**Product**
A self-driving robot that brings room-service orders to hotel guests, in two separate locked compartments.

**Who needs it and why**
- Hotels short of night staff, which buy and service it through dealers.
- Dealers' fitters have hand tools only.
- We plan 3,000 a year.

**What it carries**
- 10 kg and at least 20 litres in each compartment.
- A compartment opens by itself within 4 s.
- Goods stay locked without power, yet staff can get them out of a dead robot and push it away.

**Where it drives**
- Indoors, among guests, in corridors and lifts.
- Turns on the spot in a 700 mm aisle; no taller than 1,100 mm.
- At most 60 kg empty, for two people to lift.
- At least 0.8 m/s on the level.
- Fully loaded: 1:12 ramps, 10 mm sills, 30 mm lift gaps.
- Must not run away if power fails on a ramp.

**Energy**
- 8 hours on a charge at an average of 60 W.
- Uses our existing dock: 25.9 V battery, 5 A, two contacts on the centre line at 105 and 135 mm above the floor, infrared beacon at 160 mm.

**Safety**
- Should not tip under a 100 N push at its top, or under 100 N pressed down on any open, loaded compartment.
- Moving closures press a person with no more than 50 N.
- Notices feet, table edges and descending stairs before it reaches them.
- An emergency stop halts all drives without relying on software.

**Cost**
- Factory cost of at most €2,800, so that dealers can sell at about €7,000.

## Design

## What the corridor asks of the drive

I estimate 50 kg empty, so 70 kg loaded, or 687 N. A 1:12 ramp takes 57 N, and rolling at 2 % another 14 N. That is 71/2 × 0.0825 = 2.9 N m at each 165 mm wheel. A 150 W hub motor gives 5 N m rated and 12 N m peak. At 700°/s it runs 1.0 m/s.

The sill is harder than the ramp. It sets the front wheels and the load on the drive tyres.

## Layouts weighed

| Choice | Option | At the brief's limits | Result |
|---|---|---|---|
| Drive axle | 150 mm behind the middle | front corners sweep an 842 mm circle | too wide |
| | in the middle | 580 mm circle, 60 mm free each side | taken |
| Upper bay | side-hinged door | 420 mm leaf swings to where the guest stands | rejected |
| | door sliding down 280 mm | stays within the plan | taken |
| Lower bay | second door sliding down | starts at z 259; 280 mm of travel would hit the floor | impossible |
| | drawer, 280 mm travel | pulls out under the shut door | taken |
| Front wheels | 63 mm castors | 10 mm sill needs 225 N; tyres grip 186 N | stall |
| | 100 mm castors, 30 mm trail | swivel no farther forward than y -162, so they touch the floor at y -132, not -184 | stance too short |
| | 100 mm omni wheels | need 158 N | taken |

The sill forces use about 210 N on the front pair and friction of 0.6. Omni wheels also have no trail to shorten the stance under the open drawer. The rear castors are 63 mm, and swivel inside the rear skirt.

Stacking the bays gives 966 mm of height.

## Keeping the drive tyres loaded

A 100 mm trailing arm would shift 5/0.1 = 50 N on or off a tyre that carries 155 N. So each motor rides upright, in an aluminium slider with four ball bushes on two 12 mm rods. Drive torque then leaves the tyre's load alone.

- The spring gives 19 mm × 6.3 N/mm = 120 N; the slider and wheel add about 35 N.
- The tyre runs 41 mm outside the rods and the bushes stand 37 mm apart. Standing, each sees 155 × 41/37/2 = 86 N. A sideways skid at friction 0.6 adds 93 × 142/37/2 + 93/4 = 202 N, which makes 288 N against a rating of 410 N. A robot about to tip leans harder on one tyre; that load on the bushes is to be tested.
- Travel is 15 mm down, but only 3 mm up to the rubber rings. A robot pushed aside thus soon leans on the drive tyre, its widest support. The price is some rocking over a crest.

## One belt drive, used twice

The cost aim decides this: door and drawer share the same motor, belt, brackets, latch and sensors.

- A 20-tooth pulley moves the belt 60 mm a turn. The motor's 0.35 N m gives 0.35/0.00955 = 37 N.
- The door weighs about 18 N, so it can be lifted.
- Limiting the motor's current holds the edge force to 40 N. The limit is lower on the way down, when the door's weight helps.
- Spring-closed bolts lock both bays without power. Their bevels let the bays be pushed shut by hand.

The open door covers the drawer, so the controller never opens both.

The open drawer's slides overlap by only 117 mm. With 13.6 kg in all and 100 N on the front edge, they bear 133 × 0.151 + 100 × 0.358 = 56 N m about the middle of that overlap. A pair rated for 20 kg, spread along the rail, takes 196 × 0.14 = 27 N m. The slides are therefore 45 mm high and rated for 50 kg, which gives 490 × 0.14 = 69 N m.

A 3 mm S355 yoke reaches from the door to rails on the front posts, and passes 2 mm before the lower front. With 50 N at the open door's top edge, each upright sees 25 × 214/(23.4 × 3²/6) = 152 MPa at its lowest free screw hole, against 355.

## Heavy below, light above

Steel stays mostly in the base and aluminium forms most of the tower, since a high centre of mass costs tipping margin. Laser-cut sheet needs no die of its own, which suits 3,000 a year and the cost aim. Covers need ribs, bosses and tongues in one piece, so they are moulded.

| Pieces | Material | Process |
|---|---|---|
| Covers, liner, sill, bin | ABS, mostly 3 mm | injection moulded, with draft |
| Light bars | opal PC | injection moulded |
| Chassis 5 mm, base deck 2 mm, yoke 3 mm | S355 | laser-cut; the last two bent |
| Lower deck, brackets, belt carriers, battery tray and strap | DC01 | laser-cut, bent where needed |
| Mid and head decks, bulkhead, side plates, drawer tray | 5052-H32, 2 mm | laser-cut, bent where needed |
| Posts | 6063-T6, 20 × 20 | sawn, tapped |
| Sliders, axle clamps | 6061-T6 | sawn, then milled or drilled |
| Guide rods | hardened shafting | cut, tapped |
| Standoffs, spacers | 11SMnPb30 | sawn, turned, tapped |
| Springs | spring steel | coiled |
| Travel stops; pads and screen tape | NBR; foam | die-cut |
| Charging strips | brass, nickel plated | laser-cut |
| Two circuit boards | FR4 | etched, assembled |

The collar halves are alike, and one light bar fits both sides. That saves two moulds.

## Seeing out through one slot

The scanner looks out of a slot between z 203 and 226. The slot's rear wall stands 50 mm behind the scanner's axis, which leaves over 200° of view. A depth camera in the slot looks upward for table tops, and two cliff sensors look down at the floor ahead.

## When power is gone

A key at the rear draws both bolts by cable. Relays short the motor windings whenever they lose power, so the robot brakes itself. A latching button opens those shorts for pushing. One contact of the stop button cuts the supply to the drive relay, the driver's enable and both bay drives directly.

## Bought parts and cables

Hub motors, wheels, bushes, rails, slides, gear motors, belts, latches, sensors, battery, driver and computers are bought.

Both bay motors stay on the frame, so no cable travels with door or drawer. Hub leads leave the hollow axles in a slack loop. A trunk and a network cable climb at the rear.

## Building and servicing it

1. Chassis: castors, front wheels, sliders, battery and electrics.
2. Base deck with scanner, then the lower deck with the drawer drive.
3. Side frames, door drive, drawer, mid deck, bulkhead and liner.
4. Door from above, then head deck and covers.

The cap slides 14 mm forward into two keyholes and takes two screws. Service loops let cap, rear cover and skirts stand off while they are unplugged. The battery comes out at the rear, lifted over the chassis, once the skirt, the computer and the strap are off.

## Check against the brief

| Target | Verdict |
|---|---|
| 10 kg a bay | to be tested; drawer with load 13.6 kg on slides rated for 50 |
| 20 litres | met: about 32 and 25 |
| Opens in 4 s | met: 280/90 = 3.1 s |
| Locked, yet accessible when dead | locking met; hand force against the gearboxes to be tested |
| Pushed when dead | to be tested |
| 700 mm aisle, 1,100 mm height | height met: 966 mm; turning to be checked: 580 mm as drawn, but 627 mm once 70 mm wider, before any added length or contact edge |
| 60 kg | 50 kg by estimate as drawn; to be weighed with the wider body, brakes and ballast |
| 0.8 m/s; 1:12 ramp | met: 1.0 m/s; 2.9 of 5 N m |
| 10 mm sill | to be tested: 158 N of 186 N grip in front, and the rear castors are only 63 mm, so they need (687 − 310 − 210) × 1.07 = 179 N; that takes 7.4 N m, above the rated torque; added ballast or length must keep the front pair under 210 × 186/158 = 247 N and the rear pair under 186/1.07 = 174 N, or larger castors are needed |
| 30 mm gap | to be tested; the castors sink 3.8 mm |
| No runaway | **missed**: no friction brake, creeps at an estimated 0.15 m/s; both hub motors need spring-applied brakes of more than 65/2 × 0.0825 = 2.7 N m each, for 80 kg on the ramp, with a hand release for pushing; how these fit in or beside the hubs has to be worked out |
| 8 h at 60 W | met when new: 25.9 × 20/60 = 8.6 h; below 93 % of its capacity the battery falls short, so a larger one is needed to keep the 8 h as it ages; the brakes' coils must fit within the 60 W |
| Dock | met: strips at 105 and 135 mm, receiver at 160 mm |
| 100 N push at the top | **missed**: about 84 N sideways, 70 to 82 N backward, below 95 N forward |
| 100 N on either open bay | drawer to be tested; tips at an estimated 167 N; the slides bear 56 of 69 N m with that press at the open drawer's front edge; upper bay met: 100 × 0.061 = 6 N m at the open door against 490 × 0.184 = 90 N m |
| 50 N closing force | to be tested; limit set to 40 N |
| Feet, tables, stairs | ahead to be tested; **missed** behind, where the only obstacle sensor is a sonar at z 182: reversing needs sensors for feet, table edges and stairs there too |
| Emergency stop | on the level met in the circuit, to be tested; **missed** on a ramp, where the shorted motors creep: the stop button's circuit must also cut the current to the new brakes' coils |
| Hand tools only | to be tested; covers and drives are screwed on, but the display is taped |
| Cost | not costed; the shared drive and laser-cut frame serve it; parts, moulds and labour have to be priced against €2,800 before release |

Even a rigid robot on its tyres' outer edges would tip at 490 × 0.1865/0.95 = 96 N. Reaching 100 N sideways on these springs takes about 70 mm more width, which leaves only some 35 mm each side when turning; the backward push would need more length as well. So would a forward one: with the centre of mass over the axle, even a rigid robot tips at 490 × 0.184/0.95 = 95 N. Among guests such pushes must be withstood, so body and wheel track have to become at least those 70 mm wider; 84 + 490 × 0.035/0.95 = 102 N leaves hardly any margin and is to be tested. How much length and low ballast the other two pushes need must be worked out within the aisle and the 60 kg.

Other trade-offs:
- It starts to rock at about 32 N sideways.
- The bin's rear third stays under the upper bay when the drawer is open.
- There is no bumper; a knock is felt only by the accelerometer and the motor current. A contact edge low round the skirts must cut the drives through the stop button's circuit, yet let the charging strips, only 3 mm proud, reach the dock; it takes some of the room for turning. Its shape at the rear has to be worked out on the dock, and its give against the robot's stopping distance.
- The open door's top edge may flex about 19 mm under 50 N, an estimate to be tested.

The model that follows still has the body that tips too easily every way, motors without brakes, bare skirts and no sensors for feet, table edges or stairs behind. Please don't release it for building until all four are changed, since each could hurt someone.

design.py (build123d, millimetres) builds the pieces and their assembly, and ends with product, the parts list, where each made piece names the folder of its shop programs. Its other words: bodies: what moves as one, the first standing still; joins: how the copies of a body hold; joints: a tree, each at 0 in the pose drawn; stops: copies that meet at the end of a range; couples: gears, screws, belts and cables; rolls: how it runs on the floor; springs: their two ends; cables: drawn only; order: each copy with the way it comes from, and how far; show: about six seconds of the product at work; along: threaded on before the wire is fixed; carries: the load of its use; yearly: how many are made in a year; spec: the ratings, loads, sizes and flows of such a product; drives: what moves each axis; tools: tool points with their payload. Part 1 of 4:

FILE: design.py
"""Hotel room delivery robot: a differential-drive base under a tower with two bays.

The upper bay is shut by a door that slides down over the lower front; the lower bay is a drawer.
x is across, the front is at -y, z is up, and the origin lies on the floor between the drive wheels.
Covers and decks are drawn about that origin; pieces that repeat have origins of their own.
"""

import functools
import math

from build123d import *


X, Y, Z = Vector(1, 0, 0), Vector(0, 1, 0), Vector(0, 0, 1)
SIDES = (1, -1)
ON_END = (Align.CENTER, Align.CENTER, Align.MIN)

# Outline
HALF_W, HALF_L, CORNER = 210, 245, 80
WALL = 3  # all covers
RIB, ROOT, SPRUE = 1.8, 0.8, 4.5
COVE = WALL / 2  # in the inside corners between two walls
GATE_WAY = 10  # hole in a sheet under a moulding's gate, for its vestige
DRAFT, LONG_DRAFT = 1, 0.6  # the second on the deep sides of skirts and liner
SEAM = 1.5
STEP = 12  # drawer front and bay fascia lie back by this, so that the door can pass over them
WRAP = 168  # door, drawer front and rear cover wrap round the corners as far as this y
LIP = 5  # returns that stiffen the free edges of the covers
EDGE = 1.2  # blend on the free edges of door, drawer front, skirts and slot floor
RIB_RAMP = 20  # degrees, at the ends of the door's ribs

# Heights of the skin
SKIRT_FOOT = 25
SLOT_FLOOR, SLOT_ROOF = 203, 226
COLLAR_TOP = 256
SLIT_FOOT = 304
DOOR_FOOT, DOOR_TOP = 542, 924
CAP_FOOT = 898

# Skirts
SKIRT_TOP = SLOT_FLOOR - WALL - 0.3
LIGHT_X, LIGHT_Z, LIGHT_H = (80, 201), 151, 16
LIGHT_END = -191  # y at which the bars end, behind the skirt's wall
LIGHT_EARS = (112, 19, 9)  # x, distance above and below the bar, depth
EYE_X, EYE_Z, EYE_D = 14, 182, 16
CUP_Z, CUP_D, CUP_DEEP, CUP_LIP = 136, 58, 33, 2.5  # the stop button stands 6 proud of the skin, with 13 mm for fingers round its head
SEAM_SCREW_Z = (58, 189)
SKIRT_TAB, TAB_T = (98, 225, 20), 2.6  # x, y and width of the tabs under the chassis, and their thickness
SONAR_SCREW_X, SONAR_BACK = 30, 11
STRIP_Z, STRIP, STRIP_STUD_X, STRIP_PAD = (105, 135), (110, 14, 2), 40, 1  # charging strips
DOCK_EYE_Z, DOCK_EYE_D = 160, 10
SKIRT_VENT_Z, SKIRT_VENTS = 172, (120, 8, 40)  # pitches and length of the slots
SWITCH_AT, SWITCH_RIM, SWITCH_CUT, SWITCH_DEEP, SWITCH_FLANGE = (102, 165), (31, 25, 2.2), (28.5, 22), 17, 44  # main switch, at x and z
FREEWHEEL_AT = (-SWITCH_AT[0], SWITCH_AT[1])  # freewheel button, flush with the rear skirt

# Scanner slot and collar
SLOT_END = -125
GRIP_Y, GRIP_BLEND = (40, 155), 6  # a pocket on each side, in line with the slot
GRIP_DEEP = 18
LEDGE = 20
COLLAR_BOSSES = [(s * x, -y) for s in SIDES for x, y in ((199, 55), (90, 234))]

# Side and rear covers
SIDE_DEEP, SLIT_X = 11, 205
TONGUE_Y, TONGUE_W, TONGUE_DOWN, TONGUE_UP = 100, 40, 8, 18
SIDE_SCREW_Z = 906
SIDE_RIB_Z, SIDE_PROPS = (400, 500, 700, 800), ((0, 600), (120, 600))
REAR_SCREWS = [(s * 118, z) for s in SIDES for z in (330, 590, 870)]
BUTTON_X, BUTTON_Z, SPEAKER_Z, VENT_Z = 35, 845, 770, 380
LOCK_AT = (105, 520)  # the key lock that draws both bays' bolts, at x and z

# Cap: at each y, the height of the rim and of the raised middle
CROWN = [(-260, 943, 944), (-220, 944, 952), (-180, 945, 957), (-140, 946, 959), (-100, 947, 960.5), (-60, 948, 962), (-20, 949, 963.5),
         (20, 950, 965), (60, 950, 966), (100, 950, 966), (140, 950, 964), (180, 950, 961), (220, 949, 956), (260, 948, 950)]
CROWN_X = (120, 156)  # the flank between the raised middle and the shoulders
CAP_EDGE = 3
DOOR_CHAMFER_Y = -200  # the door's upper corners are cut back from here
SCREEN_Y, SCREEN_Z, SCREEN_TILT = -32, 963, 2.1
GLASS, GLASS_CORNER, SCREEN_RIM, TAPE = (230, 124, 2), 3, 7, 1
TAPE_WINDOW = (GLASS[0] - 2 * SCREEN_RIM + 1, GLASS[1] - 2 * SCREEN_RIM + 1, 2)
CAMERA_Y, CAMERA_D = -195, 13
CAMERA_Z, CAMERA_SCREW_X = 938, 14
CAP_FEET, CAP_SCREWS = ([(s * 120, y) for s in SIDES] for y in (-185, 222))
CAP_HOOKS, CAP_SLIDE = [(s * 170, -185) for s in SIDES], 14  # in keyholes of the head deck
CAP_PROP, PROP_PLAY = (113, 45), 0.3  # under the screen's rim, from its middle
DOOR_TONGUE, DOOR_TONGUE_H, DOOR_TONGUE_LEAD, DOOR_TONGUE_END = (4, 6), 10, 4, -205  # on the door's top edge, between two insets, behind the cap's rim
FORKS, FORK_PITCH, FORK_DEEP, FORK_PLAY = 7, 40, 16, 0.5  # ribs of the cap that take the tongue

# Bays
BAY_HALF, BAY_Z, BAY_BACK, LAMP_Z = 150, (646, 912), 185, 870
SILL_SCREWS, SILL_DEEP = [(s * 100, 622) for s in SIDES], 8
SILL_BAR, SILL_BAR_Y, SILL_BAR_SCREW_X = (258, 14, 12), -223, 120  # across the upper bay's mouth
LINER_BOSSES = [(s * 95, z) for s in SIDES for z in (680, 880)]
LINER_WALL, LINER_SPRUE = 3.5, (0, BAY_BACK, 740)
BIN_HALF, BIN_Y, BIN_HIGH, BIN_FEET = 140, (-205, 153), 258, 4
BIN_SCREWS, BIN_GATE = [(s * 115, y) for s in SIDES for y in (-170, 110)], (0, sum(BIN_Y) / 2)
BIN_TIES = [(s * 110, 490) for s in SIDES]  # x and z of the screws that tie the drawer front's top to the bin

# Frame
CHASSIS_Z, CHASSIS_T, CHASSIS_HALF = 78, 5, 202.5
CHASSIS_TOP = CHASSIS_Z + CHASSIS_T
CHASSIS_BREAK = 0.3  # chamfer on the underside's edges, which a hand meets under the skirts
SHEET, THIN, THICK = 2, 1.5, 3
BASE_DECK_Z, LOWER_DECK_Z, MID_DECK_Z, HEAD_DECK_Z = 198, 227, 639, 916  # undersides
TOWER_Z = LOWER_DECK_Z + SHEET
PLATE_X, POST, PORT = 162, 20, 6.8  # inner face of the side plates; section and screw port of the posts
POST_X, POST_Y = PLATE_X + SHEET + POST / 2, (-145, 190)
POST_SCREW_Z, BULKHEAD_SCREW_Z = (250, 452, 662, 885), (340, 530, 720, 860)
BULKHEAD_Y, BULKHEAD_Z = POST_Y[1] + POST / 2, (305, 905)
MID_SCREWS = [(y, MID_DECK_Z - 11) for y in (-30, 60, 150)]
STANDOFFS = [(sx * 178, sy * 108) for sx in SIDES for sy in SIDES]
STANDOFF_AF, SPACER_STUD = 17, 14
SLOT_COVER_SCREWS, SLOT_COVER_GATE = [(s * 120, y) for s in SIDES for y in (-95, 170)], (0, 0)
SEAM_BRACKET_X, SEAM_BRACKET_W = HALF_W - WALL - 0.15, 24
TRUNK, HEAD_TRUNK, SIDE_TRUNK, REAR_TRUNK = (-70, 200), (-70, 217), (60, 565), (50, 570)  # cable ways
GROMMET_PLAY = 0.2
GROMMETS = {20: (15, 25, 2), 30: (24, 37, 2.2)}  # by hole: bore, flange, its thickness

# Running gear
WHEEL_D, WHEEL_W, TRACK = 165, 45, 340
AXLE_D, AXLE_FLATS = 16, 14
SLIDER_X, SLIDER_W, SLIDER_L, SLIDER_H = 129, 30, 104, 100  # each wheel rides upright on two rods, so that its torque doesn't change its load
SLIDER_LUG, AXLE_PLAY = 44, 0.1
DROOP, BUMP_RINGS = 15, 3  # upward the slider soon meets its rubber rings, so that a robot that is pushed aside leans on the drive tyre
ROD_D, ROD_Y, ROD_HOLE, ROD_THREAD, ROD_CHAMFER, ROD_WAY = 12, 38, 6.4, 13, 0.5, 14
BALL_BUSH, BUSH_PLAY, BUSH_SPACER, BUSH_SHOULDER, BUSH_CHAMFER = (21, 30), 0.02, 7, 4, 0.5  # linear ball bush LM12UU, in H7
TRAVEL_STOP = (ROD_D - 0.5, 28, 6)  # bore, outside, thickness
CLAMP_T, CLAMP_GAP, CLAMP_SCREW, CLAMP_THREAD = 12, 1.5, 15, 19
SPRING_OD, SPRING_WIRE, SPRING_COILS, SPRING_FREE = 22, 2.8, 14, 105.5  # 6.3 N/mm, 120 N as fitted: with its own weight 155 N on each drive wheel
SPRING_POCKET, SPRING_Z = 24, 111.5
LEAD_WINDOW = (86, 14)  # in the chassis: inner end and width
CASTOR_D, CASTOR_W, CASTOR_TRAIL, CASTOR_PLATE, CASTOR_PITCH = 63, 20, 20, 60, 48
CASTORS = [(s * 130, 187) for s in SIDES]  # as far out as they swivel inside the rear skirt
OMNI_D, OMNI_W, OMNI_HUB, OMNI_AXLE = 100, 38, 42, 8  # in front: large enough to climb a sill laden, and with no trail to shorten the stance
OMNIS = [(s * 140, -184) for s in SIDES]
ROLLERS, ROLLER_D, ROLLER_L, ROLLER_PIN = 9, 19, 19, 4  # in each of two rows
BRACKET_W, BRACKET_FOOT, BRACKET_SCREWS, BRACKET_EYE = 42, 46, (37, 12), 11  # foot and screws from the wheel's middle

# Electrics in the base
BATTERY, BATTERY_Y, BATTERY_FLOOR = (130, 165, 85), 132.5, 36
PAD, PAD_CORNER, PAD_FITTED = (110, 30, 6), 3, 4
TRAY_SCREWS = [(s * 82, BATTERY_Y + t * 48) for s in SIDES for t in SIDES]
COMPUTER, COMPUTER_PITCH = (110, 95, 40), (80, 110)
DRIVER, DRIVER_AT, DRIVER_PITCH = (97, 130, 31), (-47, -110), (70, 142)
RELAY_AT, FUSE_AT, SKIRT_PLUG_AT, EAR_PITCH = (-20, -12), (135, 105), (-135, 105), 44
BRAKES_AT, CLIFFS_AT = ([(s * x, y) for s in SIDES] for x, y in ((56, 24), (120, -216)))
CLIFF, CLIFF_NOSE, CLIFF_DIP = (16, 20, 12), (14, 8, 3), 35  # on the lower deck: through the slot it sees the floor from 200 to 1000 ahead of the front wheels
CLIFF_WINDOW = (20, 20)
DEPTH_CAMERA, DEPTH_PITCH, DEPTH_SOCKET = (44, 16, 9), 54, (12, 7, 6)
DEPTH_AT, DEPTH_RISE = (-85, -202), 15  # deep in the slot, under the scan plane: it sees from level to 30 degrees up, and a table top from 900 ahead
FAN, FAN_AT, FAN_PITCH = (60, 15), (55, -198), 50
POWER_BOARD, POWER_BOARD_AT, HATCH_BOARD, HATCH_BOARD_Z = (90, 150), (57, -85), (140, 90), 480
BOARD_T, BOARD_CORNER, BOARD_HOLE, BOARD_EDGE, BOARD_STANDOFF = 1.6, 3, 3.2, 5, 10
POWER_PLUGS = {"rear": (-26, 67), "strips": (-12, 67), "charge": (1, 67), "supply": (12, 67), "computer": (25, 67), "right brake": (38, 38), "trunk": (38, 20),
               "right cliff": (38, -38), "left brake": (-38, 50), "relay": (-38, 36), "driver": (-38, -10), "stop": (-38, -34), "left cliff": (-38, -50),
               "sonar": (-22, -67), "left light": (-6, -67), "fan": (8, -67), "right light": (22, -67)}
HATCH_PLUGS = {**{f"{bay} {what}": (x, y) for bay, y in (("door", 37), ("drawer", -37)) for what, x in (("motor", -49), ("latch", -33), ("shut", -21), ("open", -8))},
               "lamp": (5, 37), "power button": (17, 37), "release button": (29, 37), "head": (48, 37), "speaker": (56, 27), "trunk": (46, -37)}
LIDAR_Y, LIDAR_Z, LIDAR, LIDAR_PITCH, LIDAR_STUD_X = -175, 182, (56, 15, 52, 41), 43, 43
STOP_D, STOP_HEAD, BEZEL, BUTTON_D = 22, 30, (29.5, 11), 19
SPEAKER_Y, SPEAKER_PITCH = 232, 42
HEAD_UNIT, HEAD_UNIT_Y, HEAD_UNIT_PITCH = (120, 70, 18), 130, (100, 80)

# Door and drawer
STROKE = 280
YOKE_Z, YOKE_H, YOKE_BOSS, YOKE_END = 612, 50, 4, -97
YOKE_HOLE = 4  # for the door's M3 screws: wide enough for the scatter of its moulded bosses
UPRIGHT_X, UPRIGHT_W, UPRIGHT_TOP = 112, 16, 890  # two arms of the yoke back the door over the bay's mouth
UPRIGHT_ROOT, UPRIGHT_BLEND = 36, 9  # they widen inward to their roots, which bear a hand's pull at the open door's top edge
YOKE_SCREWS = [(x, YOKE_Z + s * 16) for x in (-UPRIGHT_X, 0, UPRIGHT_X) for s in SIDES] + [(s * UPRIGHT_X, z) for s in SIDES for z in (710, 790, 875)]
RAIL_L, RAIL_PITCH, RAIL_H, RAIL_HOLES = 350, 40, 16, (20, 25)  # size 15 profile rail
RAIL_Z = YOKE_Z - STROKE / 2
SLIDE_L, SLIDE_H, SLIDE_DEEP, SLIDE_T = 400, 45, 12.7, 1.2  # they bear a hand's press on the open drawer's front edge
SLIDE_Y, SLIDE_Z, SLIDE_FIXED, SLIDE_MOVING = -214, 370, (37, 197, 357), (35, 200, 365)
TRAY_Y, TRAY_HALF, TRAY_LIP = (-218, 160), PLATE_X - SLIDE_DEEP, 22
FRONT_SCREWS = [(s * 110, z) for s in SIDES for z in (290, 385)]

# The belt drive of door and drawer, in its own frame: x along the travel from the idler, z off the sheet that carries it
BELT_PITCH, BELT_W, BELT_BACK, BELT_LAND, BELT_TOOTH = 3, 9, 0.8, 0.38, 1.15  # HTD 3M
PULLEY_TEETH, CENTRES = 20, 399
PULLEY_R = PULLEY_TEETH * BELT_PITCH / math.tau
DRIVE_GAP = 36  # from the carrying sheet to the yoke or tray
SHAFT_Z = DRIVE_GAP - THICK - BELT_BACK - PULLEY_R
MOTOR_FACE, MOTOR_OFF, MOTOR_RING = -21, 7, 31
IDLER_HALF = 7
CARRIER_X, CARRIER_L, BLADE_Y, BLADE_FOOT, BELT_SCREWS = 336, 44, -28.5, 9, (16, 16)
CARRIER_EDGE = 15
LATCH_X, LATCH_Z, LATCH_PLAY, LATCH_THROW = CARRIER_X, 17, 1, 9  # the window lies in the middle of the blade, and at each end of travel a sensor looks at full metal
LATCH_BACK, LATCH_FERRULE = BLADE_Y - 46, (7, 6)
BOLT, BOLT_OUT, BOLT_LAND, BOLT_RAMP = (12, 6), 7.5, 1.5, 30  # the closing blade rides up the bolt's bevel, so that both bays slam shut without power
SENSOR_X = (CARRIER_X + 16, CARRIER_X - STROKE - 16)
BUFFER = (15, 18)
DOOR_DRIVE = Plane((PLATE_X + SHEET, POST_Y[0] + 32, YOKE_Z - CARRIER_X), x_dir=Z, z_dir=X)
DRAWER_DRIVE = Plane((20, -212, TOWER_Z), x_dir=Y, z_dir=Z)

# Key release, in its bracket's frame: x upward, z off the bulkhead
LOCK_D, LOCK_FLATS, LOCK_L, LOCK_HEAD, LOCK_PLUG, LOCK_PLAY = 19, 16, 16, (23, 2.5), 13, 0.2  # cam lock 19 x 16
CAM_R, CAM_W, CAM_T, CAM_SQUARE, CAM_PIN = 12, 12, 2, 7, 4  # a quarter turn draws the cables by the bolts' throw
CAM_COLLAR, CAM_NECK, CAM_HEAD = (7, 7), 3, 1.5  # of the cam's pin: diameter and length of its collar, lengths of its neck and head
LOCK_BRACKET, LOCK_BRIM, LOCK_X = (68, 36, HALF_L - WALL - 0.5 - BULKHEAD_Y - SHEET), 52, 12
LOCK_SCREWS, ADJUSTER_Z, ADJUSTER = [(s * 44, s * 11) for s in SIDES], (11, 22), (14, 8, 8)  # thread's length, head's diameter and length
ADJUSTER_Y = 4  # beside the lock's axis, so that the turn ends past dead centre, where the key stays
RELEASE_D, RELEASE_BEND = 3, 25  # Bowden cables
LOCK_FRAME = Plane((LOCK_AT[0], BULKHEAD_Y + SHEET, LOCK_AT[1] - LOCK_X), x_dir=Z, z_dir=Y)

# Cable clips, and the runs that they hold
CLIP_BASE, CLIP_H, CLIP_BORE = 19, 7, 8
MOTOR_LEAD_X, DRAWER_LANE, NETWORK_X, TRUNK_X, BUNDLE = 92, 134, -88, -60, 4.5

# Holes
CLEAR = {3: 3.4, 3.5: 4, 4: 4.5, 5: 5.5, 6: 6.6, 8: 9}
PITCH = {3: 0.5, 4: 0.7, 5: 0.8, 6: 1, 8: 1.25}
CLINCH = {3: (4.2, 6.3, 1.5), 4: (5.4, 7.9, 2), 5: (6.4, 8.7, 2), 6: (8.7, 11, 4)}  # self-clinching nuts: shank, body, height
SINK = 6.8  # for M3 countersunk screws
BOSS, PILOT = 7, 2.8  # for 3.5 mm thread-forming screws
INSERT_BOSS, INSERT_HOLE = 8.4, 5  # for M4 heat-set inserts


# ---------------------------------------------------------------- features

def slope(degrees):
    return math.tan(math.radians(degrees))


def about(middle, size):
    return middle - size / 2, middle + size / 2


def block(xs, ys, zs, mode=Mode.ADD):
    """A box between three pairs of coordinates."""
    with Locations(tuple(sum(pair) / 2 for pair in (xs, ys, zs))):
        Box(*(abs(b - a) for a, b in (xs, ys, zs)), mode=mode)


def pins(points, way, d, length, draft=0, mode=Mode.ADD):
    """Round bosses that start at the points with the diameter d and narrow by the draft along way."""
    with Locations(*[Plane(p, z_dir=way).location for p in points]):
        if draft:
            Cone(d / 2, d / 2 - length * slope(draft), length, align=ON_END, mode=mode)
        else:
            Cylinder(d / 2, length, align=ON_END, mode=mode)


def holes(points, way, d, depth, draft=0):
    pins(points, way, d, depth, draft, Mode.SUBTRACT)


def screw_bosses(points, way, length, outside=BOSS, core=PILOT):
    """Cored bosses, from their seats at the points along way into the wall."""
    pins(points, way, outside, length + 1, -0.5)
    holes(points, way, core, length, 0.5)


def wells(points, way, depth, screw=4):
    """Pockets that sink a screw's seat from the outer face at the points down to the frame."""
    mouth = 10 + 2 * depth * slope(DRAFT)
    pins([Vector(p) + way for p in points], way, mouth + 4.5, depth - 1, DRAFT)
    holes(points, way, mouth, depth - WALL, DRAFT)
    holes(points, way, CLEAR[screw], depth)


def round_roots(body, point, way):
    """Fillets at the feet of the ribs and bosses that stand along way on the flat wall through the point."""
    wall = Plane(point, z_dir=way)
    faces = [f for f in body.faces().filter_by(wall) if abs(wall.to_local_coords(f.center()).Z) < 0.001]
    feet = [w for f in faces for w in f.inner_wires() if body.part.distance_to(w.position_at(0.1) + way * ROOT) < ROOT / 4]
    fillet([e for w in feet for e in w.edges()], ROOT)


def tapered(xs, ys, zs, way, draft=DRAFT, radius=0):
    """A box that has its full size at the start and narrows by the draft along way, which is an axis."""
    spans, k = (xs, ys, zs), [abs(v) for v in way].index(1)
    start = [sum(pair) / 2 for pair in spans]
    start[k] = min(spans[k]) if sum(way) > 0 else max(spans[k])
    sizes = [abs(b - a) for a, b in spans]
    with BuildPart() as part:
        with BuildSketch(Plane(tuple(start), x_dir=(X, Y, Z)[(k + 1) % 3], z_dir=way)) as section:
            Rectangle(sizes[(k + 1) % 3], sizes[(k + 2) % 3])
            if radius:
                fillet(section.vertices(), radius)
        extrude(amount=sizes[k], taper=draft)
    return part.part


def prism(inset, zs, draft=0):
    """The robot's plan, drawn in by inset, between two heights."""
    with BuildPart() as part:
        with BuildSketch(Plane.XY.offset(zs[0])):
            RectangleRounded(2 * (HALF_W - inset), 2 * (HALF_L - inset), CORNER - inset)
        extrude(amount=zs[1] - zs[0], taper=draft)
    return part.part


def across(points, half=HALF_W + 50):
    """A side view (y, z), drawn through the whole width."""
    with BuildPart() as part:
        with BuildSketch(Plane.YZ):
            Polygon(*points, align=None)
        extrude(amount=half, both=True)
    return part.part


def wrap_panel(inset, zs, end, lips=2, blend=0):
    """A panel over the front (end = -1) or the back (end = 1) that wraps round both corners; it has no lip, one at its foot, or one at each end."""
    with BuildPart() as panel:
        add(prism(inset, zs))
        if blend:
            fillet(panel.faces().filter_by(Plane.XY).edges(), blend)
        add(prism(inset + WALL, zs), mode=Mode.SUBTRACT)
        block((-HALF_W, HALF_W), (end * WRAP, -end * HALF_L), zs, Mode.SUBTRACT)
        inner = end * (HALF_L - inset - WALL)
        for z in (zs[0] + WALL, zs[1] - WALL)[:lips]:
            add(tapered(about(0, 2 * (HALF_W - CORNER - WALL)), (inner + end, inner - end * LIP), about(z, RIB), -end * Y))
    return panel.part


def grid(middle, a, b):
    """The four corners of a hole pattern."""
    return [(middle[0] + s * a / 2, middle[1] + t * b / 2) for s in SIDES for t in SIDES]


def at_z(points, z):
    return [(x, y, z) for x, y in points]


def folded(along, span, points, thick, radius):
    """Sheet that is bent at right angles about one axis: points give its middle line in the other two coordinates, span its extent."""
    k = [abs(v) for v in along].index(1)
    line = [Vector(*p[:k], span[0], *p[k:]) for p in points]
    ways = [(b - a).normalized() for a, b in zip(line, line[1:])]
    lefts = [along.cross(w) * (thick / 2) for w in ways]
    shifts = [lefts[0], *(a + b for a, b in zip(lefts, lefts[1:])), lefts[-1]]
    section = Face(Wire.make_polygon([p + s for p, s in zip(line, shifts)] + [p - s for p, s in zip(line, shifts)][::-1]))
    for p, shift, a, b in zip(line[1:], shifts[1:], ways, ways[1:]):
        inward = shift * a.cross(b).dot(along)
        for corner, r in ((p + inward, radius), (p - inward, radius + thick)):
            section = section.fillet_2d(r, [section.vertices().sort_by_distance(corner)[0]])
    extrude(section, amount=span[1] - span[0], dir=along)


def pierce(plane, depth, holes_by_size):
    """Holes through a sheet, from the plane's underside to depth: diameters and their places in the plane."""
    with BuildSketch(plane) as cuts:
        for d, points in holes_by_size:
            with Locations(*points):
                Circle(d / 2)
    extrude(cuts.sketch, amount=depth, dir=plane.z_dir, mode=Mode.SUBTRACT)


def tap_drill(d):
    return round(d - PITCH[d] + 0.01, 1)


def tapped(points, way, d, depth):
    """Blind threads, with the drill's way and point beyond them."""
    core, drilled = tap_drill(d), depth + 4 * PITCH[d]
    holes(points, way, d, depth)
    holes(points, way, core, drilled)
    with Locations(*[Plane(Vector(p) + way * drilled, z_dir=way).location for p in points]):
        Cone(core / 2, 0, core / 2 / slope(59), align=ON_END, mode=Mode.SUBTRACT)


def turned(*profile):
    """A ring or shaft about z, from its half section (radius, z)."""
    with BuildSketch(Plane.XZ) as section:
        Polygon(*profile, align=None)
    revolve(section.sketch, axis=Axis.Z)


def ring(inner, outer, zs):
    turned((inner / 2, zs[0]), (outer / 2, zs[0]), (outer / 2, zs[1]), (inner / 2, zs[1]))


# ---------------------------------------------------------------- covers

SCREEN = Location((0, SCREEN_Y, SCREEN_Z), (SCREEN_TILT, 0, 0))
COVER_Z = (COLLAR_TOP + SEAM, CAP_FOOT - SEAM)
SIDE_Y = WRAP - SEAM
TONGUE_X = (HALF_W - SIDE_DEEP, HALF_W - SIDE_DEEP + WALL)
YOKE_BACK = -HALF_L + WALL + YOKE_BOSS + THICK
BIN_FLOOR = TOWER_Z + DRIVE_GAP + SHEET + BIN_FEET
BIN_TIE_Y = BIN_Y[0] - (BIN_TIES[0][1] + BOSS / 2 - BIN_FLOOR) * slope(DRAFT)
BIN_PLUG = DRAWER_DRIVE.from_local_coords((CARRIER_X, 0, BIN_FLOOR + WALL - TOWER_Z))


@functools.cache
def crown(drop):
    """All that lies under the cap's top, lowered by drop: a raised middle, an S-shaped flank and a shoulder on each side."""
    flat, foot, edge, floor = *CROWN_X, HALF_W + 10, CAP_FOOT - 20
    with BuildPart() as body:
        for y, rim, top in CROWN:
            shoulder = rim + (top - rim) / 4
            fall = Vector(edge - foot, rim - shoulder).normalized()
            with BuildSketch(Plane.XZ.offset(-y)):
                with BuildLine():
                    Line((-flat, top - drop), (flat, top - drop))
                    for s in SIDES:
                        Bezier((s * flat, top - drop), (s * (flat + 14), top - drop), (s * (foot - 14 * fall.X), shoulder - 14 * fall.Y - drop), (s * foot, shoulder - drop))
                        Polyline((s * foot, shoulder - drop), (s * edge, rim - drop), (s * edge, floor))
                    Line((-edge, floor), (edge, floor))
                make_face()
        loft()
    return body.part


def cap_body(inset, edge=0):
    with BuildPart() as body:
        add(prism(inset, (CAP_FOOT, CAP_FOOT + 100), DRAFT))
        add(crown(inset), mode=Mode.INTERSECT)
        if edge:
            walls = [f for f in body.faces() if f.geom_type in (GeomType.PLANE, GeomType.CONE) or abs(f.normal_at().Z) < 0.1]
            fillet([e for e in ShapeList(walls).edges() if e.bounding_box().min.Z > DOOR_TOP], edge)
    return body.part


def door_line(gap):
    """The door's upper edge in the side view, moved out by gap."""
    return [(-HALF_L - 50, DOOR_TOP + gap), (DOOR_CHAMFER_Y + gap / 2, DOOR_TOP + gap), (-WRAP + gap, CAP_FOOT - SEAM + gap)]


def cap_forks():
    """With the cap's rim they hold the shut door's tongue both ways; their mouths are splayed."""
    rim, foot, top = -HALF_L + WALL, DOOR_TOP + SEAM + 0.5, DOOR_TOP + DOOR_TONGUE_H + 2
    back = -HALF_L + DOOR_TONGUE[1] + FORK_PLAY
    with BuildPart() as forks:
        with GridLocations(FORK_PITCH, 0, FORKS, 1):
            add(tapered(about(0, RIB), (rim - 0.5, -HALF_L + FORK_DEEP), (foot, foot + 24), -Z, DRAFT / 2))
        add(crown(WALL / 2), mode=Mode.INTERSECT)
        add(across([(rim - 1, foot), (back + DOOR_TONGUE_LEAD / 2, foot), (back + 0.1, foot + DOOR_TONGUE_LEAD), (back, top), (rim - 1, top)]), mode=Mode.SUBTRACT)
    return forks.part


def make_top_cap():
    deck = HEAD_DECK_Z + SHEET
    with BuildPart() as cap:
        add(cap_body(0, CAP_EDGE))
        add(cap_body(WALL, ROOT), mode=Mode.SUBTRACT)
        add(across([*door_line(SEAM), (-WRAP + SEAM, CAP_FOOT - 5), (-HALF_L - 50, CAP_FOOT - 5)]), mode=Mode.SUBTRACT)
        # the screen lies flush in a rebate
        seat = Plane(SCREEN).offset(-GLASS[2] - TAPE)
        with BuildSketch(seat.offset(-2.5)):
            RectangleRounded(GLASS[0] + 6, GLASS[1] + 6, 6)
        extrude(amount=3.5, dir=Z)
        with BuildSketch(seat):
            RectangleRounded(GLASS[0] + 1, GLASS[1] + 1, 3.5)
        extrude(amount=10, dir=Z, mode=Mode.SUBTRACT)
        with BuildSketch(seat):
            RectangleRounded(GLASS[0] - 2 * SCREEN_RIM, GLASS[1] - 2 * SCREEN_RIM, 2)
        extrude(amount=10, dir=-Z, mode=Mode.SUBTRACT)
        holes([(0, CAMERA_Y, deck)], Z, CAMERA_D, 60)
        # props that bear a hand on the screen, and legs on the head deck: screwed behind, hooked in front
        for x, y in grid((0, 0), 2 * CAP_PROP[0], 2 * CAP_PROP[1]):
            top = seat.offset(-2.5).from_local_coords((x, y))
            screw_bosses([(top.X, top.Y, deck + PROP_PLAY)], Z, top.Z - deck - PROP_PLAY, 9, 6.4)
        with BuildPart(mode=Mode.PRIVATE) as legs:
            screw_bosses(at_z(CAP_SCREWS + CAP_FEET, deck) + at_z(CAP_HOOKS, HEAD_DECK_Z - PROP_PLAY), Z, 50, INSERT_BOSS, INSERT_HOLE)
            screw_bosses([(s * CAMERA_SCREW_X, CAMERA_Y, CAMERA_Z) for s in SIDES], Z, 30)
            add(crown(WALL / 2), mode=Mode.INTERSECT)
        add(legs.part)
        add(cap_forks())
    return cap.part


def door_tongue():
    """It stands on a step inside the door's top edge, runs on round both corners, and has a lead-in at its tip."""
    (front, back), foot, tip = DOOR_TONGUE, DOOR_TOP - RIB, DOOR_TOP + DOOR_TONGUE_H
    with BuildPart() as tongue:
        add(prism(WALL - 1, (foot, DOOR_TOP)))
        add(prism(front, (foot, tip - DOOR_TONGUE_LEAD)))
        add(prism(front, (tip - DOOR_TONGUE_LEAD, tip), 15))
        add(prism(back, (foot, tip)), mode=Mode.SUBTRACT)
        block(about(0, 2 * HALF_W), (DOOR_TONGUE_END, HALF_L), (foot, tip), Mode.SUBTRACT)
    return tongue.part


def make_door():
    inner = -HALF_L + WALL
    seats = [(x, inner + YOKE_BOSS, z) for x, z in YOKE_SCREWS]
    back = -HALF_L + DOOR_TONGUE[1]
    rib_top, ramp_top = DOOR_TOP - SEAM, UPRIGHT_TOP + 2 + (YOKE_BACK - back) / slope(RIB_RAMP)
    with BuildPart() as door:
        add(wrap_panel(0, (DOOR_FOOT, DOOR_TOP), -1, lips=1, blend=EDGE))
        add(across([*door_line(0)[1:], (-WRAP, DOOR_TOP)]), mode=Mode.SUBTRACT)
        # ribs with ramps, so that nothing that passes the bay catches on its load, and bosses for the heat-set inserts of the yoke
        with BuildPart(mode=Mode.PRIVATE) as ribs:
            for s in SIDES:
                add(tapered(about(s * 62, RIB), (inner - 1, inner + YOKE_BOSS), (DOOR_FOOT + 10, rib_top), Y))
                add(tapered(about(s * UPRIGHT_X, RIB), (inner - 1, YOKE_BACK), (UPRIGHT_TOP + 1, rib_top), Y))
            add(across([(back, rib_top), (back, ramp_top), (YOKE_BACK, UPRIGHT_TOP + 2), (YOKE_BACK, rib_top)]), mode=Mode.SUBTRACT)
        add(ribs.part)
        pins(seats, -Y, 8, YOKE_BOSS + 1, -DRAFT)
        holes(seats, -Y, 4, YOKE_BOSS + 1.5)
        round_roots(door, (0, inner, 0), Y)
        add(door_tongue())
    return door.part


def make_drawer_front():
    inner = -HALF_L + STEP + WALL
    zs = (COLLAR_TOP + 2 * SEAM, DOOR_FOOT - 2 * SEAM)
    with BuildPart() as front:
        add(wrap_panel(STEP, zs, -1, blend=EDGE))
        # ribs, and bosses for the drawer tray and the bin
        for x in (-124, -62, 62, 124):
            add(tapered(about(x, RIB), (inner - 1, inner + 8), (zs[0] + 10, zs[1] - 10), Y))
        screw_bosses([(x, TRAY_Y[0], z) for x, z in FRONT_SCREWS], -Y, TRAY_Y[0] - inner)
        screw_bosses([(x, BIN_TIE_Y, z) for x, z in BIN_TIES], -Y, BIN_TIE_Y - inner)
        round_roots(front, (0, inner, 0), Y)
    return front.part


def bay_body(grow):
    """The upper bay's room, grown all round."""
    mouth = -HALF_L + STEP
    with BuildPart() as room:
        add(tapered(about(0, 2 * (BAY_HALF + grow)), (mouth, BAY_BACK - LINER_WALL + grow), (BAY_Z[0] - grow, BAY_Z[1] + grow), Y, LONG_DRAFT, 20 + grow))
        fillet(room.faces().sort_by(Axis.Y)[-1].edges(), 5 + grow)
    return room.part


def front_edges(liner, body):
    """The edges in which a body's skin meets the fascia."""
    return liner.edges().filter_by(lambda e: e.bounding_box().max.Y < -WRAP and body.shell().distance_to(e.position_at(0.5)) < 0.001)


def liner_moulding():
    zs, tub, room = (DOOR_FOOT, DOOR_TOP - 2), bay_body(LINER_WALL), bay_body(0)
    with BuildPart() as liner:
        add(tub)
        add(prism(STEP + 1, zs), mode=Mode.INTERSECT)
        add(wrap_panel(STEP, zs, -1, lips=0))
        fillet(front_edges(liner, tub), COVE)  # where the tub meets the fascia
        add(room, mode=Mode.SUBTRACT)
        fillet(front_edges(liner, room), WALL)  # the bay's mouth
        wells([(x, -HALF_L + STEP, z) for x, z in SILL_SCREWS], Y, SILL_DEEP)
        screw_bosses([(x, BULKHEAD_Y, z) for x, z in LINER_BOSSES], -Y, BULKHEAD_Y - BAY_BACK)
        pins([LINER_SPRUE], Y, SPRUE + 1, BULKHEAD_Y - BAY_BACK, DRAFT)  # stub of the sprue
        holes([(0, BAY_BACK, LAMP_Z)], -Y, 8, LINER_WALL, DRAFT)  # lead of the bay lamp
        round_roots(liner, (0, BAY_BACK, 0), Y)
        round_roots(liner, (0, -HALF_L + STEP + WALL, 0), Y)
    return liner.part


BAY_FLOOR = Location((0, -HALF_L + STEP, BAY_Z[0]), (LONG_DRAFT, 0, 0))
SILL_BAR_PLANE = Plane(BAY_FLOOR * Pos(0, SILL_BAR_Y + HALF_L - STEP, 0))
SILL_BAR_SCREWS = [SILL_BAR_PLANE.from_local_coords((s * SILL_BAR_SCREW_X, 0, -LINER_WALL)) for s in SIDES]


def make_bay_liner():
    with BuildPart() as liner:
        add(liner_moulding())
        holes(SILL_BAR_SCREWS, SILL_BAR_PLANE.z_dir, CLEAR[3.5], LINER_WALL + 1)
    return liner.part


def sill_body(inset):
    with BuildPart() as body:
        add(tapered(about(0, SILL_BAR[0] - 2 * inset), about(0, SILL_BAR[1] - 2 * inset), (0, SILL_BAR[2] - inset), Z, 2 * DRAFT, 5 - inset))
        fillet(body.faces().sort_by(Axis.Z)[-1].edges(), 3 - inset)
    return body.part


def make_bay_sill():
    """It keeps the load in the open bay, and off the door."""
    wall = WALL - 1
    with BuildPart() as sill:
        add(sill_body(0))
        add(sill_body(wall), mode=Mode.SUBTRACT)
        screw_bosses([(s * SILL_BAR_SCREW_X, 0, 0) for s in SIDES], Z, SILL_BAR[2] - wall)
    return sill.part


def bin_body(inset):
    return tapered(about(0, 2 * (BIN_HALF - inset)), (BIN_Y[0] + inset, BIN_Y[1] - inset), (BIN_FLOOR + inset, BIN_FLOOR + BIN_HIGH), Z, -DRAFT, 22 - inset)


def bin_moulding():
    floor = BIN_FLOOR
    with BuildPart() as tub:
        add(bin_body(0))
        fillet(tub.faces().sort_by(Axis.Z)[0].edges(), 8)
        with BuildPart(mode=Mode.PRIVATE) as room:
            add(bin_body(WALL))
            fillet(room.faces().sort_by(Axis.Z)[0].edges(), 8 - WALL)
        add(room.part, mode=Mode.SUBTRACT)
        wells([(x, y, floor + WALL) for x, y in BIN_SCREWS], -Z, WALL + BIN_FEET)
        for x in (-60, 0, 60):
            add(tapered(about(x, RIB), (BIN_Y[0] + 20, BIN_Y[1] - 55), (floor - BIN_FEET, floor + 1), -Z))
        pins([(*BIN_GATE, floor)], -Z, SPRUE, BIN_FEET, DRAFT)  # stub of the sprue
        round_roots(tub, (0, 0, floor), -Z)
        # a plugged opening over the belt clamp's screws, which let the drawer out of its slides
        holes([BIN_PLUG], -Z, 30 + GROMMET_PLAY, WALL)
        holes([BIN_PLUG - SHEET * Z], -Z, GROMMETS[30][1] + 1, WALL - SHEET)
    return tub.part


def make_bin():
    with BuildPart() as tub:
        add(bin_moulding())
        holes([(x, BIN_TIE_Y, z) for x, z in BIN_TIES], Y, CLEAR[3.5], 2 * WALL)
    return tub.part


def make_side_cover_right():
    back, inner, ys = HALF_W - SIDE_DEEP, HALF_W - WALL, (-SIDE_Y, SIDE_Y)
    with BuildPart() as cover:
        add(tapered((back, HALF_W), ys, COVER_Z, X))
        with BuildPart(mode=Mode.PRIVATE) as room:
            add(tapered((back, inner), about(0, 2 * (SIDE_Y - WALL)), (COVER_Z[0] + WALL, COVER_Z[1] - WALL), X))
            fillet(room.faces().sort_by(Axis.X)[-1].edges(), ROOT)
        add(room.part, mode=Mode.SUBTRACT)
        block((back, SLIT_X), (-SIDE_Y, -SIDE_Y + 2 * WALL), (SLIT_FOOT, COVER_Z[1] - 2 * WALL), Mode.SUBTRACT)  # the slit in which the door's yoke runs
        # tongues into the collar and under the cap, ribs, and props against the side plate
        for s in SIDES:
            block(TONGUE_X, about(s * TONGUE_Y, TONGUE_W), (COVER_Z[0] - TONGUE_DOWN, COVER_Z[0] + 1))
            block(TONGUE_X, about(s * TONGUE_Y, TONGUE_W), (COVER_Z[1] - 1, COVER_Z[1] + TONGUE_UP))
        holes([(back, s * TONGUE_Y, SIDE_SCREW_Z) for s in SIDES], X, CLEAR[4], WALL)
        for z in SIDE_RIB_Z:
            add(tapered((inner - 6, inner + 1), (-20, SIDE_Y - 10), about(z, RIB), -X))
        props = [(PLATE_X + SHEET, y, z) for y, z in SIDE_PROPS]
        pins(props, X, 10, inner + 1 - PLATE_X - SHEET, -0.5)
        holes(props, X, 7.4, inner - PLATE_X - SHEET, 0.5)
        round_roots(cover, (inner, 0, 0), -X)
    return cover.part


def make_side_cover_left():
    with BuildPart() as cover:
        add(mirror(make_side_cover_right(), Plane.YZ, mode=Mode.PRIVATE))
    return cover.part


def make_rear_cover():
    with BuildPart() as cover:
        add(wrap_panel(0, COVER_Z, 1))
        wells([(x, HALF_L, z) for x, z in REAR_SCREWS], -Y, HALF_L - BULKHEAD_Y - SHEET)
        holes([(s * BUTTON_X, HALF_L, BUTTON_Z) for s in SIDES], -Y, BUTTON_D + 0.2, WALL)
        holes([(LOCK_AT[0], HALF_L, LOCK_AT[1])], -Y, LOCK_HEAD[0] + 1, WALL)
        with BuildSketch(Plane.XZ.offset(-HALF_L)):
            with Locations((0, SPEAKER_Z)):
                with GridLocations(0, 6, 1, 6):
                    SlotOverall(32, 3)
            with Locations((0, VENT_Z)):
                with GridLocations(60, 8, 3, 5):
                    SlotOverall(50, 3)
        extrude(amount=WALL, mode=Mode.SUBTRACT)
        screw_bosses([(x, SPEAKER_Y, z) for x, z in grid((0, SPEAKER_Z), SPEAKER_PITCH, SPEAKER_PITCH)], Y, HALF_L - WALL - SPEAKER_Y)
        round_roots(cover, (0, HALF_L - WALL, 0), -Y)
    return cover.part


def make_collar_half():
    under, deck = COLLAR_TOP - WALL, TOWER_Z
    with BuildPart() as collar:
        add(prism(0, (SLOT_ROOF, COLLAR_TOP), DRAFT))
        fillet(collar.faces().sort_by(Axis.Z)[-1].edges(), 2)
        with BuildPart(mode=Mode.SUBTRACT) as room:
            add(prism(WALL, (SLOT_ROOF, under), DRAFT))
            fillet(room.faces().sort_by(Axis.Z)[-1].edges(), WALL / 3)  # a larger cove would sink the ledge's edge
        add(prism(LEDGE, (under, COLLAR_TOP)), mode=Mode.SUBTRACT)
        block(about(0, 2 * HALF_W), (-0.2, HALF_L), (SLOT_ROOF, COLLAR_TOP), Mode.SUBTRACT)
        # slots for the side covers' tongues, notches for the rear posts, bosses on the lower deck
        for s in SIDES:
            block(about(s * POST_X, POST + 1), about(-POST_Y[1], POST + 1), (under, COLLAR_TOP), Mode.SUBTRACT)
            block((s * (TONGUE_X[0] - 0.3), s * (TONGUE_X[1] + 0.3)), about(-TONGUE_Y, TONGUE_W + 1), (under, COLLAR_TOP), Mode.SUBTRACT)
        screw_bosses(at_z(COLLAR_BOSSES, deck), Z, under - deck, INSERT_BOSS, INSERT_HOLE)
        round_roots(collar, (0, 0, under), -Z)
    return collar.part


def slot_core(inset, zs):
    """What stands behind the scanner's slot: flush with the skin, but for the two grips."""
    skin, (start, end) = inset + 0.2, GRIP_Y
    with BuildPart() as core:
        with BuildSketch(Plane.XY.offset(zs[0])) as plan:
            RectangleRounded(2 * (HALF_W - skin), 2 * (HALF_L - skin), CORNER - skin)
            with Locations((0, SLOT_END + inset)):
                Rectangle(2 * HALF_W, HALF_L, align=(Align.CENTER, Align.MAX), mode=Mode.SUBTRACT)
            with Locations(*[(s * HALF_W, (start + end) / 2) for s in SIDES]):
                RectangleRounded(2 * (GRIP_DEEP + inset), end - start + 2 * inset, GRIP_BLEND + inset, mode=Mode.SUBTRACT)
            fillet(plan.vertices().filter_by(lambda v: abs(v.X) > HALF_W - skin - 0.1 and v.Y < HALF_L - CORNER - 1), GRIP_BLEND - inset)
        extrude(amount=zs[1] - zs[0], taper=DRAFT)
    return core.part


def make_slot_cover():
    deck, zs = BASE_DECK_Z + SHEET, (SLOT_FLOOR - EDGE, SLOT_ROOF - 0.3)
    with BuildPart() as cover:
        add(slot_core(0, zs))
        # the wall's foot is coved inside, and outside at the slot's end and in the grips
        with BuildPart() as foot:
            add(slot_core(0, zs))
            add(prism(-WALL, (zs[0], SLOT_FLOOR)))
            fillet(foot.faces().filter_by(Plane.XY).sort_by(Axis.Z)[1].inner_wires()[0].edges(), COVE)
            add(prism(COVE, zs, DRAFT), mode=Mode.INTERSECT)
        with BuildPart(mode=Mode.PRIVATE) as room:
            add(slot_core(WALL - 0.5, (SLOT_FLOOR, zs[1])))
            mirror(about=Plane.XY.offset((SLOT_FLOOR + zs[1]) / 2), mode=Mode.REPLACE)
            fillet(room.faces().sort_by(Axis.Z)[0].edges(), COVE)
        add(room.part, mode=Mode.SUBTRACT)
        with BuildPart():
            add(prism(0, (deck, SLOT_FLOOR)))
            fillet(faces().sort_by(Axis.Z)[-1].edges(), EDGE)
        # openings for scanner, depth camera, spacers, screws and trunk
        holes([(0, LIDAR_Y, deck)], Z, 58, WALL)
        with BuildSketch(Plane.XY.offset(deck)):
            with Locations(DEPTH_AT):
                RectangleRounded(DEPTH_CAMERA[0] + 1, DEPTH_CAMERA[1] + 1, 0.5)
                RectangleRounded(DEPTH_PITCH + 9, 9, 0.5)
        extrude(amount=WALL, mode=Mode.SUBTRACT)
        holes([(x, y, deck) for x, y in STANDOFFS], Z, 22, WALL + COVE)
        holes(at_z(RODS + SPRINGS_AT, deck), Z, 14, WALL)
        holes([(x, y, deck) for x, y in SLOT_COVER_SCREWS], Z, CLEAR[4], WALL)
        holes([(*TRUNK, deck)], Z, GROMMETS[30][1] + 3, WALL)
    return cover.part


def skirt_body(inset, end, zs=(SKIRT_FOOT, SKIRT_TOP)):
    """The plan of the front (end = -1) or rear (end = 1) skirt, drawn in by inset; it narrows a little from the seam."""
    half, nose = HALF_W - inset, HALF_L - inset
    with BuildPart() as body:
        with BuildSketch(Plane.XY.offset(zs[0])) as plan:
            Polygon((-half, end * 0.2), (half, end * 0.2), (half - nose * slope(LONG_DRAFT), end * nose), (nose * slope(LONG_DRAFT) - half, end * nose), align=None)
            fillet(plan.vertices().filter_by(lambda v: abs(v.Y) > 1), CORNER - inset)
        extrude(amount=zs[1] - zs[0], dir=Z)
    return body.part


def sensor_bosses(end, z):
    screw_bosses([(s * SONAR_SCREW_X, end * (HALF_L - WALL - SONAR_BACK), z) for s in SIDES], end * Y, SONAR_BACK)


def skirt(end):
    with BuildPart() as shell:
        add(skirt_body(0, end))
        fillet(shell.faces().sort_by(Axis.Z)[0].edges().filter_by(lambda e: abs(e.center().Y) > 1), EDGE)
        add(skirt_body(WALL, end), mode=Mode.SUBTRACT)
        holes([(-HALF_W, 0, z) for z in SEAM_SCREW_Z], X, CLEAR[4], 2 * HALF_W)  # one screw grips both skirts at their seam
        holes([(s * EYE_X, end * HALF_L, EYE_Z) for s in SIDES], -end * Y, EYE_D + 0.4, WALL)
        sensor_bosses(end, EYE_Z)
        # forked tabs that are screwed to the chassis from below
        x, y, wide = SKIRT_TAB
        for s in SIDES:
            add(tapered(about(s * x, wide), (end * (HALF_L - 1), end * (y - 6)), about(CHASSIS_Z - TAB_T / 2 - 0.1, TAB_T + 0.38), -end * Y, 0.5))
            add(tapered(about(s * x, CLEAR[4]), (end * (y + 2.5), end * (y - 7)), about(CHASSIS_Z, 10), -end * Y, -DRAFT), mode=Mode.SUBTRACT)
    return shell.part


def light_window(grow, side=1, draft=0):
    """The light bar's outline, grown all round and drawn forward through the skirt's corner."""
    with BuildPart() as window:
        with BuildSketch(Plane.XZ.offset(-LIGHT_END)):
            with Locations((side * sum(LIGHT_X) / 2, LIGHT_Z)):
                SlotOverall(LIGHT_X[1] - LIGHT_X[0] + 2 * grow, LIGHT_H + 2 * grow)
        extrude(amount=HALF_L + LIGHT_END + 1, taper=draft)
    return window.part

def make_front_skirt():
    inner, mouth = -HALF_L + WALL, [(0, -HALF_L, CUP_Z)]
    x, off, deep = LIGHT_EARS
    with BuildPart() as front:
        add(skirt(-1))
        for s in SIDES:
            add(light_window(0, s), mode=Mode.SUBTRACT)
        # the stop button stands in a cup with a rounded lip
        pins([(0, inner - 1, CUP_Z)], Y, CUP_D + 2 * WALL - 0.2, CUP_DEEP + 1, 3)
        holes(mouth, Y, CUP_D, CUP_DEEP, 3)
        for y, radius in ((-HALF_L, CUP_LIP), (inner, COVE), (CUP_DEEP - HALF_L, COVE), (CUP_DEEP + inner, COVE + WALL)):  # lip, root, and both sides of the floor
            fillet(front.edges().filter_by(GeomType.CIRCLE).filter_by(lambda e: (e.arc_center - Vector(0, y, CUP_Z)).length < 0.001), radius)
        holes(mouth, Y, STOP_D + 0.3, CUP_DEEP + WALL)
        # bosses for the light bars
        screw_bosses([(s * x, inner + deep, LIGHT_Z + t * off) for s in SIDES for t in SIDES], -Y, deep)
    return front.part


def make_rear_skirt():
    with BuildPart() as rear:
        add(skirt(1))
        with BuildSketch(Plane.XZ.offset(-HALF_L)):
            with Locations(*[(0, z) for z in STRIP_Z]):
                SlotOverall(STRIP[0] + 6, STRIP[1] + 6)
        extrude(amount=-STRIP_PAD)
        holes([(s * STRIP_STUD_X, HALF_L - WALL, z) for s in SIDES for z in STRIP_Z], Y, CLEAR[4], WALL + STRIP_PAD)
        with BuildSketch(Plane.XZ.offset(-HALF_L)):
            with Locations((0, SKIRT_VENT_Z)):
                with GridLocations(*SKIRT_VENTS[:2], 2, 5):
                    SlotOverall(SKIRT_VENTS[2], 3)
            with Locations(SWITCH_AT):
                RectangleRounded(SWITCH_RIM[0] + 3, SWITCH_RIM[1] + 3, 2)
            with Locations(FREEWHEEL_AT):
                Circle(BEZEL[0] / 2 + 0.75)
            with Locations((0, DOCK_EYE_Z)):
                Circle(DOCK_EYE_D / 2 + 0.2)
        extrude(amount=WALL, mode=Mode.SUBTRACT)
        sensor_bosses(1, DOCK_EYE_Z)
    return rear.part


def skirt_band(insets, grow, draft=0):
    """The part of the front skirt's corner that lies between two insets, within the grown outline of the light bar."""
    with BuildPart() as band:
        add(skirt_body(insets[0], -1))
        add(skirt_body(insets[1], -1), mode=Mode.SUBTRACT)
        add(light_window(grow, 1, draft), mode=Mode.INTERSECT)
    return band.part


def make_light_bar():
    inner = -HALF_L + WALL
    x, off, deep = LIGHT_EARS
    with BuildPart() as bar:
        add(skirt_band((0, WALL + 1), -0.1, 0.6))
        # flange, channel for the LED strip and two cupped ears
        add(skirt_band((WALL, WALL + 2), 2.5, -0.6))
        ears = [(x, inner, LIGHT_Z + s * off) for s in SIDES]
        block(about(x, 12), (inner, inner + 2), about(LIGHT_Z, 2 * off))
        pins(ears, Y, BOSS + 5.5, deep + 2, DRAFT)
        holes(ears, Y, BOSS + 1, deep, DRAFT)
        holes(ears, Y, CLEAR[3.5], deep + 2)
        add(skirt_band((2.5, WALL + 3), -2.6, 0.6), mode=Mode.SUBTRACT)
    return bar.part


# ---------------------------------------------------------------- chassis and suspension

CASTOR_SCREWS = [p for castor in CASTORS for p in grid(castor, CASTOR_PITCH, CASTOR_PITCH)]
OMNI_SCREWS = [p for wheel in OMNIS for p in grid(wheel, 2 * BRACKET_SCREWS[0], 2 * BRACKET_SCREWS[1])]
SKIRT_SCREWS = grid((0, 0), 2 * SKIRT_TAB[0], 2 * SKIRT_TAB[1])
DRIVER_SCREWS = grid(DRIVER_AT, *DRIVER_PITCH)
EAR_SCREWS, CLIFF_SCREWS = ([(x + s * EAR_PITCH / 2, y) for x, y in units for s in SIDES] for units in ((RELAY_AT, FUSE_AT, SKIRT_PLUG_AT, *BRAKES_AT), CLIFFS_AT))
DEPTH_SCREWS = [(DEPTH_AT[0] + s * DEPTH_PITCH / 2, DEPTH_AT[1]) for s in SIDES]
FAN_SCREWS = grid(FAN_AT, FAN_PITCH, FAN_PITCH)
COMPUTER_SCREWS = grid((0, BATTERY_Y), *COMPUTER_PITCH)
POWER_BOARD_SCREWS = grid(POWER_BOARD_AT, *(v - 2 * BOARD_EDGE for v in POWER_BOARD))
HATCH_BOARD_SCREWS = grid((0, HATCH_BOARD_Z), *(v - 2 * BOARD_EDGE for v in HATCH_BOARD))
HEAD_UNIT_SCREWS = grid((0, HEAD_UNIT_Y), *HEAD_UNIT_PITCH)
RODS, SPRINGS_AT = grid((0, 0), 2 * SLIDER_X, 2 * ROD_Y), [(s * SLIDER_X, 0) for s in SIDES]
LIDAR_STUDS = [(s * LIDAR_STUD_X, LIDAR_Y) for s in SIDES]
BATTERY_Z = BATTERY_FLOOR + THIN + PAD_FITTED
STRAP_Z = BATTERY_Z + BATTERY[2] + PAD_FITTED
TRAY_WALL = BATTERY[0] / 2 + 0.5 + THIN / 2

# heights on the wheel slider, from the axle; rubber rings on the rods end its travel
SLIDER_FOOT = CLAMP_GAP - AXLE_FLATS / 2
SLIDER_TOP = SLIDER_FOOT + SLIDER_H
SLIDER_STEP = CHASSIS_TOP + TRAVEL_STOP[2] + DROOP - WHEEL_D / 2
BUMP = BASE_DECK_Z - BUMP_RINGS * TRAVEL_STOP[2] - WHEEL_D / 2 - SLIDER_TOP
BUSH_SEAT, SPRING_SEAT = SLIDER_STEP + BUSH_SHOULDER, SPRING_Z - WHEEL_D / 2


def cut_chassis():
    inner, outer = (TRACK - WHEEL_W) / 2 - 3, (TRACK + WHEEL_W) / 2 + 3
    with BuildPart() as chassis:
        with BuildSketch(Plane.XY.offset(CHASSIS_Z)) as plan:
            RectangleRounded(2 * CHASSIS_HALF, 2 * HALF_L - 20, CORNER - 10)
            with Locations(*[(x, y + OMNI_D / 2 - 4) for x, y in OMNIS]):
                Rectangle(OMNI_HUB + 2, 2 * OMNI_D, align=(Align.CENTER, Align.MAX), mode=Mode.SUBTRACT)  # notches for the front wheels
            fillet(plan.vertices().filter_by(lambda v: v.Y < 0 and abs(abs(v.X) - OMNIS[0][0]) < OMNI_HUB / 2 + 2), 4)
            with Locations(*[(s * (inner + outer) / 2, 0) for s in SIDES]):
                RectangleRounded(outer - inner, WHEEL_D + 11, 6, mode=Mode.SUBTRACT)  # wheel; the rail outside backs the skirts against a kick
            with Locations(*SPRINGS_AT):
                RectangleRounded(SLIDER_W + 14, SLIDER_LUG + 4, 4, mode=Mode.SUBTRACT)  # the slider's lug
            with Locations(*[(s * (LEAD_WINDOW[0] + SLIDER_X) / 2, 0) for s in SIDES]):
                SlotOverall(SLIDER_X - LEAD_WINDOW[0], LEAD_WINDOW[1], mode=Mode.SUBTRACT)  # bend of the motor lead
            with Locations((0, BATTERY_Y)):
                RectangleRounded(2 * TRAY_WALL + 6, BATTERY[1] + 1, 3, mode=Mode.SUBTRACT)
            with Locations(FAN_AT):
                for x, length in ((0, 54), (11, 50), (-11, 50), (22, 30), (-22, 30)):
                    with Locations((x, 0)):
                        SlotOverall(length, 6, rotation=90, mode=Mode.SUBTRACT)
        extrude(amount=CHASSIS_T)
        pierce(Plane.XY.offset(CHASSIS_Z), CHASSIS_T, [
            (CLEAR[8], STANDOFFS), (ROD_HOLE, RODS), (CLINCH[6][0], CASTOR_SCREWS + OMNI_SCREWS), (CLINCH[5][0], TRAY_SCREWS),
            (CLINCH[4][0], SKIRT_SCREWS + DRIVER_SCREWS + EAR_SCREWS + FAN_SCREWS), (CLINCH[3][0], POWER_BOARD_SCREWS)])
    return chassis.part


def chassis_rims(plate):
    """The outline and the windows of the underside."""
    underside = plate.faces().sort_by(Axis.Z)[0]
    return [underside.outer_wire(), *[wire for wire in underside.inner_wires() if len(wire.edges()) > 1]]


def make_chassis():
    with BuildPart() as chassis:
        add(cut_chassis())
        chamfer([edge for rim in chassis_rims(chassis.part) for edge in rim.edges()], CHASSIS_BREAK)
    return chassis.part


def make_wheel_bracket():
    """One of the two that carry a front wheel's axle under the chassis; the wheel's middle plane is x = 0."""
    leg, axle, half = (OMNI_HUB + THICK) / 2, OMNI_D / 2 - CHASSIS_Z, BRACKET_W / 2
    with BuildPart() as bracket:
        folded(Y, about(0, BRACKET_W), [(leg, axle - BRACKET_EYE), (leg, -THICK / 2), (BRACKET_FOOT, -THICK / 2)], THICK, 2)
        for s in SIDES:
            add(across([(s * half, axle + BRACKET_EYE), (s * half, axle - BRACKET_EYE), (s * BRACKET_EYE, axle - BRACKET_EYE)]), mode=Mode.SUBTRACT)
        fillet(bracket.edges().filter_by(Axis.X).group_by(Axis.Z)[0], 6)
        fillet(bracket.edges().filter_by(Axis.Z).group_by(Axis.X)[-1], 4)
        holes([(0, 0, axle)], X, OMNI_AXLE + 0.2, BRACKET_FOOT)
        holes([(BRACKET_SCREWS[0], s * BRACKET_SCREWS[1], 0) for s in SIDES], -Z, CLEAR[6], THICK)
    return bracket.part


def make_wheel_slider():
    bores = [(0, s * ROD_Y) for s in SIDES]
    with BuildPart() as slider:
        block(about(0, SLIDER_W), about(0, SLIDER_L), (SLIDER_STEP, SLIDER_TOP))
        block(about(0, SLIDER_W), about(0, SLIDER_LUG), (SLIDER_FOOT, SLIDER_STEP))
        # the slot aims the axle, and is shallower than its flats are apart, so that the clamp squeezes them
        block(about(0, SLIDER_W), about(0, AXLE_D + AXLE_PLAY), (SLIDER_FOOT, AXLE_FLATS / 2), Mode.SUBTRACT)
        holes(at_z(bores, SLIDER_TOP), -Z, BALL_BUSH[0], SLIDER_TOP - BUSH_SEAT)  # H7
        holes([(0, 0, SLIDER_TOP)], -Z, SPRING_POCKET, SLIDER_TOP - SPRING_SEAT)
        chamfer(slider.edges().group_by(Axis.Z)[-1].filter_by(GeomType.CIRCLE), BUSH_CHAMFER)
        holes(at_z(bores, BUSH_SEAT), -Z, ROD_WAY, BUSH_SHOULDER)
        tapped([(0, s * CLAMP_SCREW, SLIDER_FOOT) for s in SIDES], Z, 6, CLAMP_THREAD)
    return slider.part


def make_axle_clamp():
    with BuildPart() as clamp:
        block(about(0, SLIDER_W), about(0, SLIDER_LUG), (-CLAMP_T, 0))
        holes([(0, s * CLAMP_SCREW, 0) for s in SIDES], -Z, CLEAR[6], CLAMP_T)
    return clamp.part


def make_guide_rod():
    with BuildPart() as rod:
        Cylinder(ROD_D / 2, STANDOFF_L, align=ON_END)  # h6
        chamfer(rod.edges().filter_by(GeomType.CIRCLE), ROD_CHAMFER)
        tapped([(0, 0, 0)], Z, 6, ROD_THREAD)
        tapped([(0, 0, STANDOFF_L)], -Z, 6, ROD_THREAD)
    return rod.part


def make_suspension_spring():
    with BuildPart() as spring:
        ring(SPRING_OD - 2 * SPRING_WIRE, SPRING_OD, (0, BASE_DECK_Z - SPRING_Z))
    return spring.part


def make_travel_stop():
    with BuildPart() as stop:
        ring(*TRAVEL_STOP[:2], (0, TRAVEL_STOP[2]))
    return stop.part


STANDOFF_L, SPACER_L, END_THREAD = BASE_DECK_Z - CHASSIS_TOP, LOWER_DECK_Z - BASE_DECK_Z - SHEET, 15
